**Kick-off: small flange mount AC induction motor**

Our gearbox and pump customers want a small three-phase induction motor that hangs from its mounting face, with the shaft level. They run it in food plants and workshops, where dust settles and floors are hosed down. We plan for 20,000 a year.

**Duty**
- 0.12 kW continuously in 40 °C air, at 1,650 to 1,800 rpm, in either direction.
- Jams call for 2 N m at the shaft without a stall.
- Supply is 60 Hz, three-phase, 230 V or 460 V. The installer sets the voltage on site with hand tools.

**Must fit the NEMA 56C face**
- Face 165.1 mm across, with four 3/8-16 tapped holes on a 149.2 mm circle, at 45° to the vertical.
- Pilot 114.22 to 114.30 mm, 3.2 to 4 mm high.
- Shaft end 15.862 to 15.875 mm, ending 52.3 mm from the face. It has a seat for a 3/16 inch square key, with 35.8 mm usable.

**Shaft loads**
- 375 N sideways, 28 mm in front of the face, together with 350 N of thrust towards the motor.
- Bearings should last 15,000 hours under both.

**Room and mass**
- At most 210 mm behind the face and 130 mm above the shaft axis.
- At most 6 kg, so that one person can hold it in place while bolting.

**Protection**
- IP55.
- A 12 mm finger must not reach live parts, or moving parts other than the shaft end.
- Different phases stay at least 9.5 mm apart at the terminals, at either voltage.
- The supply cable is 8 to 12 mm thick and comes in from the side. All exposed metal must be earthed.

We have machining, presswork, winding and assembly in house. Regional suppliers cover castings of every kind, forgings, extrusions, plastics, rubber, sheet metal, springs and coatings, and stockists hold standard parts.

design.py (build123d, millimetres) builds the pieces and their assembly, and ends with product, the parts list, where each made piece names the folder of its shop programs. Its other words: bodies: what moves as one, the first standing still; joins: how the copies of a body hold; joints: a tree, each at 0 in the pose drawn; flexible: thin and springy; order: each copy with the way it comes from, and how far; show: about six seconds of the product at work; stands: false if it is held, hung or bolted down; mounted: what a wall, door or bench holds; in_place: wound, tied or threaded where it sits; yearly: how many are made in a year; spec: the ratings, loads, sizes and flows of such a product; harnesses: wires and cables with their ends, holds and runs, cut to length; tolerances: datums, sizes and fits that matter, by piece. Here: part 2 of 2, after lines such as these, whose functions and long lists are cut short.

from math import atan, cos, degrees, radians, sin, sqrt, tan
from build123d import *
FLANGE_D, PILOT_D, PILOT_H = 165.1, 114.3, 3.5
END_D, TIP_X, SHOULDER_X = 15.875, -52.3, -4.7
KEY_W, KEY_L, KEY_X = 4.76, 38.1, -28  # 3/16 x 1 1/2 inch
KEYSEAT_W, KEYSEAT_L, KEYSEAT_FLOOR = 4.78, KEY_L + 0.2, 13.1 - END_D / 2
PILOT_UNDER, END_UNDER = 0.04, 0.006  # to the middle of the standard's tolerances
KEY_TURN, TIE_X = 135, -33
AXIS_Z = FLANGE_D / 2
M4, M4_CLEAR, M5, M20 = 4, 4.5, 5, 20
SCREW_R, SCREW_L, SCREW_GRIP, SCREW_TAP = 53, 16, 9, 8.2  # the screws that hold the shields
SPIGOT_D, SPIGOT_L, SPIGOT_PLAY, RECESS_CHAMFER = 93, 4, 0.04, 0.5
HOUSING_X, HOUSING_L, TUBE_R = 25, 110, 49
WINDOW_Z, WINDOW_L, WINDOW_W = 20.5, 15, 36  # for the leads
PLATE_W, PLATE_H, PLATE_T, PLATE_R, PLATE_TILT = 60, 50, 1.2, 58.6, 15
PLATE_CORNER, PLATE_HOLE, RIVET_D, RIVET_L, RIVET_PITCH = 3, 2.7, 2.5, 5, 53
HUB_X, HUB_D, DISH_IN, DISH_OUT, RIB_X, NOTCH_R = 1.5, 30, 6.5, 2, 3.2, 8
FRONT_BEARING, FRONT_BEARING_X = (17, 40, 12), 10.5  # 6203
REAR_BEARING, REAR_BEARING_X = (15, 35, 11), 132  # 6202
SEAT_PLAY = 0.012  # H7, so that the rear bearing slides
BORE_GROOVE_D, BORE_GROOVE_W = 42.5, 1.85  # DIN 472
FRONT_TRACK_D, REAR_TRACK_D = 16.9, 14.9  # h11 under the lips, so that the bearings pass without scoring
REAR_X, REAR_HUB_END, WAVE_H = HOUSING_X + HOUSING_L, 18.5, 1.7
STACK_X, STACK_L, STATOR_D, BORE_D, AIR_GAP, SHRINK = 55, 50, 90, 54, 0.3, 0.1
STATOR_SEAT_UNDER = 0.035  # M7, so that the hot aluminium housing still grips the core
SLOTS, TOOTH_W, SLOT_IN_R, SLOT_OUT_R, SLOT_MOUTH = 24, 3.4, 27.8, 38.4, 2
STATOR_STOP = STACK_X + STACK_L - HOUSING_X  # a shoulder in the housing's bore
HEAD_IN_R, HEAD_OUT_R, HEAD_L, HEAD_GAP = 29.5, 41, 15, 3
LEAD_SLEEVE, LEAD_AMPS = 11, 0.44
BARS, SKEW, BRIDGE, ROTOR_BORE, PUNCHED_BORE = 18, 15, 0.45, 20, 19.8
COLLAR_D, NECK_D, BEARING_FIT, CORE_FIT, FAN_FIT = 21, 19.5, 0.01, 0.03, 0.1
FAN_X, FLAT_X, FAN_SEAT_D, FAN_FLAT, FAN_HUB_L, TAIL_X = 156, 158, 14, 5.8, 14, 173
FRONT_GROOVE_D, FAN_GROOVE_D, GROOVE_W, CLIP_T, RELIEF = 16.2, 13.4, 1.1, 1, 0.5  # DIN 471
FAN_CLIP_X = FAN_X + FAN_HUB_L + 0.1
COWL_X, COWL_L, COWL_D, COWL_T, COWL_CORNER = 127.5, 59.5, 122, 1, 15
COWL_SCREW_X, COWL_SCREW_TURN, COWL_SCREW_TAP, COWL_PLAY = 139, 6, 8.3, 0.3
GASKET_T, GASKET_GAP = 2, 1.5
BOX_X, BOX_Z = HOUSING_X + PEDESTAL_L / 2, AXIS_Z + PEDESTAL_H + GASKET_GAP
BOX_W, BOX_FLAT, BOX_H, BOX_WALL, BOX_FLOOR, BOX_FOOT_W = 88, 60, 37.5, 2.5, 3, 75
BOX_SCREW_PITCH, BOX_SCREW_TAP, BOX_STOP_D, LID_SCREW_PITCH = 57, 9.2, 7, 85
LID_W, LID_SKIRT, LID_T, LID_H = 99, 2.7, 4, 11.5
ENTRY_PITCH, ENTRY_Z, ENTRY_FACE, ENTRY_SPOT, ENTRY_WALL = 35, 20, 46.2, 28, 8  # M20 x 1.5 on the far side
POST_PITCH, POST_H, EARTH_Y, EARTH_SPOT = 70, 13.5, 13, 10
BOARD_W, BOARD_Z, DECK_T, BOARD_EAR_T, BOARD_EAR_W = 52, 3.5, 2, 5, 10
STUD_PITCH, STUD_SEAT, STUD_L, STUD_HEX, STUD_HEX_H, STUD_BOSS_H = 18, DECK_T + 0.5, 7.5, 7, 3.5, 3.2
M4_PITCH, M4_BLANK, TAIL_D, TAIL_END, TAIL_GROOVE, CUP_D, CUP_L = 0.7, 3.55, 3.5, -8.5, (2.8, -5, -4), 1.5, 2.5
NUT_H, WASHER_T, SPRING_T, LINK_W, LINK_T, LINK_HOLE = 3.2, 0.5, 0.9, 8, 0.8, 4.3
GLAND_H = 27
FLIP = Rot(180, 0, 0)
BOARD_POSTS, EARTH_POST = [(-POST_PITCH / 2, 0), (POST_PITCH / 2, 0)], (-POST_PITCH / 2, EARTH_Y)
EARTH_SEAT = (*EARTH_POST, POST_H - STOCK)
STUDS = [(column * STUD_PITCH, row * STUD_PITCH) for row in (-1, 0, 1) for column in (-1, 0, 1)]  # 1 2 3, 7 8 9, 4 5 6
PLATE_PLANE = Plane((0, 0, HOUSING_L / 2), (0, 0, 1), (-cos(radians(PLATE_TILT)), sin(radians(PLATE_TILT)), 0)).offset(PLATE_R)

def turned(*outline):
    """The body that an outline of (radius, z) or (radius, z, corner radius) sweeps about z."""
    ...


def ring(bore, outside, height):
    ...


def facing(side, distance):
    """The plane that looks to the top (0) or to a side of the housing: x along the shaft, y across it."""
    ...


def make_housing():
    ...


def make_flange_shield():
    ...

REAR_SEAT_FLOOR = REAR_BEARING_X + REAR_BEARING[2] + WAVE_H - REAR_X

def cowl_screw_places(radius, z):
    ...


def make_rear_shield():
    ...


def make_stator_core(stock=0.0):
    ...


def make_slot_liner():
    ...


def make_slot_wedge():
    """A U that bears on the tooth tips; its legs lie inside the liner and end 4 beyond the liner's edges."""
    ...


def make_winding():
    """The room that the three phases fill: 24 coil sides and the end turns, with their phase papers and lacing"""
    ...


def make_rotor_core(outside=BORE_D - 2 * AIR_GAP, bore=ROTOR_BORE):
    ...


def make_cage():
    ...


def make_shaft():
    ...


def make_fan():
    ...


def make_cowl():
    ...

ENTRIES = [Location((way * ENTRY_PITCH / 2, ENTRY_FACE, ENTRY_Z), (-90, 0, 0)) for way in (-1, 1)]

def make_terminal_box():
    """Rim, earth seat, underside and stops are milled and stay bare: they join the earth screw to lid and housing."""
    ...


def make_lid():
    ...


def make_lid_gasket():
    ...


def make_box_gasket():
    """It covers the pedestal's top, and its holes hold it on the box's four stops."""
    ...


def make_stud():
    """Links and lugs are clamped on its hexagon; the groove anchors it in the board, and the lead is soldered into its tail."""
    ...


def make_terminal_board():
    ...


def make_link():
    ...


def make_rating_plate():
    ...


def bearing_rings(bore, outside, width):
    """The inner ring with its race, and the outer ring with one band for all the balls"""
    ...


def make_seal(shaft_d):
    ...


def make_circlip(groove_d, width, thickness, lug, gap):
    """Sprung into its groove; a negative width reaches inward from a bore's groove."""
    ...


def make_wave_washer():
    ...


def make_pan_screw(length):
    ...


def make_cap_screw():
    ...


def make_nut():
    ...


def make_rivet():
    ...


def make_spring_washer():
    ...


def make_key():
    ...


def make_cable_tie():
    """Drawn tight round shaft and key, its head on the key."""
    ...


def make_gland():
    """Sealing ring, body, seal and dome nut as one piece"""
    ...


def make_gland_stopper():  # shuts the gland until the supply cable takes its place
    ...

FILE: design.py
def make_blanking_plug():
    with BuildPart() as plug:
        add(turned((0, -6), (M20 / 2, -6), (M20 / 2, 0), (12, 0), (12, 3, 1), (0, 3)))
        with Locations((0, 0, 3)):
            Box(16, 2.5, 4, mode=Mode.SUBTRACT)
    return plug.part


# ---------------------------------------------------------------- places in the product

def on_axis(x, turn=0):
    return Pos(x, 0, AXIS_Z) * Location(Plane.YZ) * Rot(0, 0, turn)


def in_box(x, y, z):
    return Pos(BOX_X + x, y, BOX_Z + z)


SEAT_Z = BOARD_Z + STUD_SEAT
WASHER_Z = [SEAT_Z] * 3 + [SEAT_Z + 2 * LINK_T] * 6

if __name__ == "__main__":
    front_inner, front_outer = bearing_rings(*FRONT_BEARING)
    rear_inner, rear_outer = bearing_rings(*REAR_BEARING)
    liner, wedge, cap_screw, short_screw, long_screw = make_slot_liner(), make_slot_wedge(), make_cap_screw(), make_pan_screw(8), make_pan_screw(12)
    stud, nut, washer, link, rivet = make_stud(), make_nut(), ring(LINK_HOLE, LINK_W, WASHER_T), make_link(), make_rivet()
    spring_washer = make_spring_washer()
    middle, plate = on_axis(STACK_X + STACK_L / 2), on_axis(HOUSING_X) * Location(PLATE_PLANE)
    assembly = Compound(children=[
        on_axis(HOUSING_X) * make_housing(),  # Housing-1
        on_axis(0) * make_flange_shield(),  # Flange shield-1
        on_axis(REAR_X) * make_rear_shield(),  # Rear shield-1
        *[on_axis(HOUSING_X - SCREW_GRIP) * p * FLIP * cap_screw for p in PolarLocations(SCREW_R, 4)],  # Shield screw
        *[on_axis(REAR_X + SCREW_GRIP) * p * cap_screw for p in PolarLocations(SCREW_R, 4)],  # Shield screw
        on_axis(STACK_X) * make_stator_core(),  # Stator core-1
        *[middle * p * liner for p in PolarLocations(0, SLOTS)],  # Slot liner
        *[middle * p * wedge for p in PolarLocations(0, SLOTS)],  # Slot wedge
        middle * make_winding(),  # Winding-1
        on_axis(0, KEY_TURN) * make_shaft(),  # Shaft-1
        on_axis(STACK_X) * make_rotor_core(),  # Rotor core-1
        on_axis(STACK_X) * make_cage(),  # Cage-1
        on_axis(KEY_X, KEY_TURN) * Pos(0, KEYSEAT_FLOOR) * make_key(),  # Key-1
        on_axis(TIE_X, KEY_TURN) * make_cable_tie(),  # Cable tie-1
        on_axis(FRONT_BEARING_X) * front_inner,  # Front bearing inner ring-1
        on_axis(FRONT_BEARING_X) * front_outer,  # Front bearing outer ring-1
        on_axis(REAR_BEARING_X) * rear_inner,  # Rear bearing inner ring-1
        on_axis(REAR_BEARING_X) * rear_outer,  # Rear bearing outer ring-1
        on_axis(FRONT_BEARING_X + FRONT_BEARING[2]) * make_circlip(BORE_GROOVE_D, -3.9, 1.75, 5.8, 19),  # Bearing circlip-1
        on_axis(FRONT_BEARING_X - CLIP_T, KEY_TURN) * make_circlip(FRONT_GROOVE_D, 2.3, CLIP_T, 3.8, 18),  # Shaft circlip-1
        on_axis(REAR_BEARING_X + REAR_BEARING[2]) * make_wave_washer(),  # Wave washer-1
        on_axis(HUB_X) * make_seal(FRONT_TRACK_D),  # Front seal-1
        on_axis(REAR_X + REAR_HUB_END) * FLIP * make_seal(REAR_TRACK_D),  # Rear seal-1
        on_axis(FAN_X, KEY_TURN) * make_fan(),  # Fan-1
        on_axis(FAN_CLIP_X, KEY_TURN + 180) * make_circlip(FAN_GROOVE_D, 2.1, CLIP_T, 3.5, 22),  # Fan circlip-1
        on_axis(COWL_X) * make_cowl(),  # Cowl-1
        *[on_axis(0) * p * short_screw for p in cowl_screw_places(COWL_D / 2, COWL_SCREW_X)],  # Short screw
        plate * make_rating_plate(),  # Rating plate-1
        *[plate * Pos(0, 0, PLATE_T) * p * rivet for p in GridLocations(RIVET_PITCH, 0, 2, 1)],  # Rivet
        in_box(0, 0, -(GASKET_GAP + GASKET_T) / 2) * make_box_gasket(),  # Box gasket-1
        in_box(0, 0, 0) * make_terminal_box(),  # Terminal box-1
        *[in_box(0, 0, BOX_FLOOR) * p * long_screw for p in GridLocations(BOX_SCREW_PITCH, BOX_SCREW_PITCH, 2, 2)],  # Long screw
        in_box(0, 0, BOARD_Z) * make_terminal_board(),  # Terminal board-1
        *[in_box(x, y, POST_H + BOARD_EAR_T) * long_screw for x, y in BOARD_POSTS],  # Long screw
        *[in_box(x, y, SEAT_Z) * stud for x, y in STUDS],  # Stud
        *[in_box(x, STUD_PITCH / 2, z) * Rot(0, 0, 90) * link for z in (SEAT_Z, SEAT_Z + LINK_T) for x, y in STUDS[:3]],  # Link
        *[in_box(x, y, z) * washer for (x, y), z in zip(STUDS, WASHER_Z)],  # Washer
        *[in_box(x, y, z + WASHER_T) * spring_washer for (x, y), z in zip(STUDS, WASHER_Z)],  # Spring washer
        *[in_box(x, y, z + WASHER_T + SPRING_T) * nut for (x, y), z in zip(STUDS, WASHER_Z)],  # Nut
        in_box(*EARTH_SEAT) * washer,  # Washer-10
        in_box(*EARTH_SEAT) * Pos(0, 0, WASHER_T) * spring_washer,  # Spring washer-10
        in_box(*EARTH_SEAT) * Pos(0, 0, WASHER_T + SPRING_T) * short_screw,  # Earth screw-1
        in_box(0, 0, 0) * ENTRIES[0] * make_gland(),  # Cable gland-1
        in_box(0, 0, 0) * ENTRIES[0] * Pos(0, 0, GLAND_H) * make_gland_stopper(),  # Gland stopper-1
        in_box(0, 0, 0) * ENTRIES[1] * make_blanking_plug(),  # Blanking plug-1
        in_box(0, 0, BOX_H + (GASKET_GAP - GASKET_T) / 2) * make_lid_gasket(),  # Lid gasket-1
        in_box(0, 0, BOX_H) * make_lid(),  # Lid-1
        *[in_box(0, 0, BOX_H + LID_T) * p * long_screw for p in GridLocations(LID_SCREW_PITCH, LID_SCREW_PITCH, 2, 2)],  # Long screw
    ])


def copies(name, first, last):
    return [f"{name}-{n}" for n in range(first, last + 1)]


def point(place):
    return [round(v, 2) for v in place.position]


def way(place):
    return [round(v, 4) for v in place.z_axis.direction]


def thread(d, pitch, length):
    return [{"male": True, "d": d, "pitch": pitch, "from": [0, 0, 0], "to": [0, 0, -length]}]


def made(folder, material, finish):
    return {"folder": folder, "material": material, "finish": finish}


def pan_screw(length, locking=", with locking patch"):
    return {"bought": f"ISO14583 M4x{length} pan head screw, hexalobular{locking}", "material": "steel", "finish": "zinc steel", "threads": thread(M4, 0.7, length)}


def fits(*seats):
    """The bands of a piece's round seats, each given as (diameter, z, band)."""
    return {"features": [{"at": [0, 0, z], "d": d, "size": band} for d, z, band in seats]}


def put(names, direction, travel):
    return {"put": names if isinstance(names, list) else [names], "from": direction, "travel": travel}


def leads(row, first, turn, side):
    """Three of the nine winding leads: sleeved through the housing's window, then in loops to the tails under one row of studs.

    The loops let the board be held over the box while they are soldered.
    """
    root = on_axis(HOUSING_X + WINDOW_Z) * Location(facing(turn, HEAD_OUT_R))
    ends = {"winding": {"on": "Winding-1", "by": "lead", "at": point(root), "out": way(root), "row": BACK, "pitch": 1.7}}
    runs, wires = [{"via": ["winding", LEAD_SLEEVE, "fork"], "cover": "white sleeve"}], []
    for k, (colour, length, loop) in enumerate((("black", 66, 5), ("brown", 68, 16), ("grey", 72, 26))):
        (x, y), name = STUDS[3 * row + k], f"T{first + k}"
        ends[name] = {"on": f"Stud-{3 * row + k + 1}", "by": "solder", "at": point(in_box(x, y, SEAT_Z + TAIL_END)), "out": DOWN}
        bends = ((loop - 5, y - side * 3, -13), (loop, y + side * 2, -13), (loop - 5, y + side * 7, -12))
        runs.append(["fork", length, *[point(in_box(*bend)) for bend in bends], name])
        wires.append([name, f"winding.{k + 1}", f"{name}.1", f"AWG22 silicone 600 V {colour}", LEAD_AMPS])
    fork = {"at": point(root * Pos(0, 0, LEAD_SLEEVE - 0.2)), "along": way(root)}
    return {"name": f"Leads T{first} to T{first + 2}", "after": "@stator", "ends": ends, "holds": {"fork": fork}, "runs": runs, "wires": wires}


FRONT, BACK, UP, DOWN, FAR = [-1, 0, 0], [1, 0, 0], [0, 0, 1], [0, 0, -1], [0, 1, 0]
KEY_WAY = way(on_axis(0, KEY_TURN) * Rot(-90, 0, 0))
PLATE_WAY = way(on_axis(0) * Location(PLATE_PLANE))
GREY = "#a3a89e paint"
CAGE_MELT = "rotor aluminium 99.7% (ASTM B179 170.1), 57% IACS or more as cast"
FRONT_RINGS, REAR_RINGS = ([f"{end} bearing {name} ring-1" for name in ("inner", "outer")] for end in ("Front", "Rear"))

product = {
    "name": "Flange-mounted three-phase induction motor, 0.12 kW, NEMA 56C",
    "yearly": 20000,
    "pieces": {
        "Housing": made("housing", "aluminium A380", GREY),
        "Flange shield": made("flange_shield", "aluminium A380", "#c4c8ca paint"),
        "Rear shield": made("rear_shield", "aluminium A380", GREY),
        "Stator core": made("stator_core", "electrical steel M400-50A", "dark grey steel"),
        "Slot liner": made("slot_liner", "polyester film", "white plastic"),
        "Slot wedge": made("slot_wedge", "polyester film", "white plastic"),
        "Winding": made("winding", "copper winding", "copper"),
        "Rotor core": made("rotor_core", "electrical steel M400-50A", "dark grey steel"),
        "Cage": {**made("cage", "aluminium A380", "aluminium"), "melt": CAGE_MELT},  # A380 gives only the die's data, the melt is pure
        "Shaft": made("shaft", "steel C45", "bright steel"),
        "Fan": made("fan", "PA6-GF30", "black plastic"),
        "Cowl": made("cowl", "steel DC01", "#aab0b0 paint"),
        "Terminal box": made("terminal_box", "aluminium A380", GREY),
        "Lid": made("lid", "aluminium A380", GREY),
        "Box gasket": made("box_gasket", "rubber NBR", "black rubber"),  # both gaskets 50 Shore A
        "Lid gasket": made("lid_gasket", "rubber NBR", "black rubber"),
        "Terminal board": made("terminal_board", "BMC", "#1d6a70 plastic"),
        "Stud": made("stud", "brass C260", "brass"),
        "Link": made("link", "brass C260", "brass"),
        "Rating plate": made("rating_plate", "aluminium 5052-H32", "#2c4c46 paint"),
        **{f"{end} bearing {name} ring": {"bought": f"BEARING {size}-2Z C3, greased for life", "material": "steel", "finish": "bright steel"}
           for end, size in (("Front", 6203), ("Rear", 6202)) for name in ("inner", "outer")},
        "Front seal": {"bought": "rotary shaft seal 17 x 26 x 7, type AS, nbr, greased between the lips", "material": "rubber", "finish": "black rubber", "grams": 4.5},
        "Rear seal": {"bought": "rotary shaft seal 15 x 26 x 7, type AS, nbr, greased between the lips", "material": "rubber", "finish": "black rubber", "grams": 5.5},
        "Bearing circlip": {"bought": "bore circlip DIN 472 40 x 1.75, groove 42.5 x 1.85", "material": "spring steel", "finish": "blackened spring steel", "grams": 5},
        "Shaft circlip": {"bought": "shaft circlip DIN 471 17 x 1, groove 16.2 x 1.1", "material": "spring steel", "finish": "blackened spring steel", "grams": 0.8},
        "Fan circlip": {"bought": "shaft circlip DIN 471 14 x 1, groove 13.4 x 1.1", "material": "spring steel", "finish": "blackened spring steel", "grams": 0.65},
        "Wave washer": {"bought": "wave spring washer for bearing 6202, 34.6 x 29 x 0.4, 60 N", "material": "spring steel", "finish": "bright steel", "grams": 0.9, "flexible": True},
        "Key": {"bought": "square key 3/16 x 3/16 x 1 1/2 in, steel C45", "material": "steel C45", "finish": "bright steel"},
        "Cable tie": {"bought": "cable tie 2.5 x 100, nylon, 80 N", "material": "pa66", "finish": "#e8e0a8 plastic", "grams": 0.3, "flexible": True},
        "Rivet": {"bought": "grooved blind rivet 2.5 x 5 for blind holes, aluminium", "material": "aluminium", "finish": "aluminium"},
        "Cable gland": {"bought": "cable gland M20 x 1.5, cable 7 to 13 mm, nylon, IP68", "material": "pa6", "finish": "light grey plastic", "threads": thread(M20, 1.5, ENTRY_WALL)},
        "Gland stopper": {"bought": "sealing stopper 13 mm for an unused gland, nylon", "material": "pa6", "finish": "light grey plastic"},
        "Blanking plug": {"bought": "blanking plug M20 x 1.5 with sealing ring, nylon, IP68", "material": "pa6", "finish": "light grey plastic", "threads": thread(M20, 1.5, 6)},
        "Shield screw": {"bought": "ISO4762 M4x16 with locking patch", "finish": "zinc steel"},
        "Short screw": pan_screw(8),
        "Long screw": pan_screw(12),
        "Earth screw": pan_screw(8, locking=""),
        "Nut": {"bought": "ISO4032 M4", "material": "brass", "finish": "brass"},
        "Washer": {"bought": "small plain washer M4, ISO 7092, 4.3 x 8 x 0.5", "material": "brass", "finish": "brass"},
        "Spring washer": {"bought": "spring lock washer M4, DIN 127 B, 4.1 x 7.6 x 0.9", "material": "zinc steel", "finish": "zinc steel", "grams": 0.19},
    },
    "tolerances": {  # the shrink fits, the registers that centre the rotor in its air gap, and the NEMA pilot and shaft end
        "Housing": fits((STATOR_D, STATOR_STOP - STACK_L / 2, [-STATOR_SEAT_UNDER, 0]), (SPIGOT_D, SPIGOT_L / 2, "JS7"), (SPIGOT_D, HOUSING_L - SPIGOT_L / 2, "JS7")),
        "Stator core": fits((STATOR_D + SHRINK, STACK_L / 2, "js6")),
        "Rotor core": fits((ROTOR_BORE, STACK_L / 2, "JS6")),
        "Shaft": fits((END_D - END_UNDER, KEY_X, "js6"), (ROTOR_BORE + CORE_FIT, STACK_X + STACK_L / 2, "js6"),
                      *[(d + BEARING_FIT, x + width / 2, "js5") for (d, _, width), x in ((FRONT_BEARING, FRONT_BEARING_X), (REAR_BEARING, REAR_BEARING_X))]),
        "Flange shield": fits((PILOT_D - PILOT_UNDER, -PILOT_H / 2, "js8"), (SPIGOT_D - SPIGOT_PLAY, HOUSING_X + SPIGOT_L / 2, "js7"),
                              (FRONT_BEARING[1] + SEAT_PLAY, FRONT_BEARING_X + FRONT_BEARING[2] / 2, "JS7")),
        "Rear shield": fits((SPIGOT_D - SPIGOT_PLAY, -SPIGOT_L / 2, "js7"), (REAR_BEARING[1] + SEAT_PLAY, REAR_SEAT_FLOOR / 2, "JS7")),
    },
    "bodies": {
        "frame": ["Housing-1"],
        "rotor": ["Shaft-1", "Rotor core-1", "Cage-1", "Key-1", "Cable tie-1", "Fan-1", "Fan circlip-1", "Shaft circlip-1", FRONT_RINGS[0], REAR_RINGS[0]],
    },
    "joints": [{"name": "shaft", "type": "hinge", "on": "frame", "moves": "rotor", "at": [0, 0, AXIS_Z], "axis": BACK}],
    "joins": [
        ["Stator core-1", "Housing-1", "press"],  # shrunk together, the housing at 150 C
        # the glue on liners and wedges is the winding's varnish
        *[[name, other, "glue"] for name in copies("Slot liner", 1, SLOTS) for other in ("Stator core-1", "Winding-1")],
        *[[name, "Winding-1", "glue"] for name in copies("Slot wedge", 1, SLOTS)],
        ["Cage-1", "Rotor core-1", "overmould"],
        ["Rotor core-1", "Shaft-1", "press"],  # shrunk on hot
        [FRONT_RINGS[0], "Shaft-1", "press"],
        [REAR_RINGS[0], "Shaft-1", "press"],
        ["Fan-1", "Shaft-1", "press"],
        *[["Terminal board-1", name, "overmould"] for name in copies("Stud", 1, 9)],
        ["Lid gasket-1", "Lid-1", "glue"],
        ["Front seal-1", "Flange shield-1", "press"],
        ["Rear seal-1", "Rear shield-1", "press"],
        ["Bearing circlip-1", "Flange shield-1", "snap"],
        *[[name, "Shaft-1", "snap"] for name in ("Shaft circlip-1", "Fan circlip-1")],
        ["Gland stopper-1", "Cable gland-1", "press"],  # the dome nut squeezes the gland's rubber seal onto it
        ["Cable tie-1", "Shaft-1", "tie"],
        ["Cable tie-1", "Key-1", "tie"],
        *[[name, "Housing-1", "press"] for name in copies("Rivet", 1, 2)],
    ],
    "order": [
        {"put": ["Housing-1"]},
        {"group": "stator", "steps": [
            {"put": ["Stator core-1"]},
            put(copies("Slot liner", 1, SLOTS), BACK, 60),
            put(copies("Slot wedge", 1, SLOTS), BACK, 60),
            {"put": ["Winding-1"], "in_place": "wound"}]},  # wound on formers, drawn in with the wedges, laced and varnished
        put("@stator", FRONT, 110),  # against the shoulder; the leads are then pushed up through the window
        {"group": "flange", "steps": [
            {"put": ["Flange shield-1"]},
            put(FRONT_RINGS, BACK, 30),
            put("Bearing circlip-1", BACK, 15)]},
        {"group": "rotor", "steps": [
            {"put": ["Rotor core-1"]},
            put("Cage-1", BACK, 80),
            put("Shaft-1", FRONT, 150),  # the core's outside is finished after this step, and the rotor balanced
            put("@flange", FRONT, 90),
            put("Shaft circlip-1", FRONT, 70),
            put(REAR_RINGS, BACK, 50)]},
        put("@rotor", FRONT, 170),
        put(copies("Shield screw", 1, 4), FRONT, 40),
        {"group": "rear", "steps": [
            {"put": ["Rear shield-1"]},
            put("Wave washer-1", FRONT, 20)]},
        put("@rear", BACK, 55),
        put(copies("Shield screw", 5, 8), BACK, 25),
        put("Front seal-1", FRONT, 65),
        put("Rear seal-1", BACK, 35),
        put("Fan-1", BACK, 30),
        put("Fan circlip-1", BACK, 10),
        put("Cowl-1", BACK, 60),
        *[put(f"Short screw-{n}", way(on_axis(0) * p), 15) for n, p in enumerate(cowl_screw_places(COWL_D / 2, 0), 1)],
        {"group": "box", "steps": [
            {"put": ["Terminal box-1"]},
            put("Box gasket-1", DOWN, 10)]},
        put("@box", UP, 20),
        put(copies("Long screw", 1, 4), UP, 50),
        put("Washer-10", UP, 35),
        put("Spring washer-10", UP, 35),
        put("Earth screw-1", UP, 40),
        {"group": "board", "steps": [
            {"put": ["Terminal board-1"]},
            put(copies("Stud", 1, 9), UP, 30)]},
        put("@board", UP, 45),
        put(copies("Long screw", 5, 6), UP, 40),
        put(copies("Link", 1, 3), UP, 20),
        put(copies("Link", 4, 6), UP, 20),
        put(copies("Washer", 1, 9), UP, 20),
        put(copies("Spring washer", 1, 9), UP, 20),
        put(copies("Nut", 1, 9), UP, 20),
        put(["Cable gland-1", "Blanking plug-1"], FAR, 15),
        put("Gland stopper-1", FAR, 25),
        {"group": "lid", "steps": [
            {"put": ["Lid-1"]},
            put("Lid gasket-1", DOWN, 10)]},
        put("@lid", UP, 15),
        put(copies("Long screw", 7, 10), UP, 25),
        put("Rating plate-1", PLATE_WAY, 20),
        put(copies("Rivet", 1, 2), PLATE_WAY, 15),
        put("Key-1", KEY_WAY, 10),
        {"put": ["Cable tie-1"], "in_place": "tied"},
    ],
    # Set for 460 V: pairs of links join 4-7, 5-8 and 6-9. For 230 V they join 1-7, 2-8, 3-9, 4-5 (a pair) and 5-6.
    # The supply, from a fused switch with an overload relay, runs over the board to 1, 2 and 3, and its earth to the earth screw.
    "harnesses": [leads(0, 1, 15, -1), leads(1, 7, 0, 1), leads(2, 4, -15, 1)],
    "show": [{"move": {"shaft": 180}, "seconds": 1.5}, {"move": {"shaft": 1800}, "seconds": 4.5, "steady": True}],
    "stands": False,
    "mounted": ["Flange shield-1"],
    "spec": {
        "volts": 460, "watts": 120, "ip": 55, "grams": 5000,  # watts at the shaft
        "size": [COWL_X + COWL_L - TIP_X, FLANGE_D, BOX_Z + BOX_H + LID_H],
        "mates": [["Flange shield-1", "NEMA 56C motor", [0, 0, AXIS_Z], BACK]],
        "loads": [{"joint": "shaft", "newton_metres": 2.4},  # breakdown torque
                  {"on": "Shaft-1", "newtons": 375, "way": DOWN, "at": [KEY_X, 0, AXIS_Z]},
                  {"on": "Shaft-1", "newtons": 350, "way": BACK, "at": [TIP_X, 0, AXIS_Z]}],
    },
}
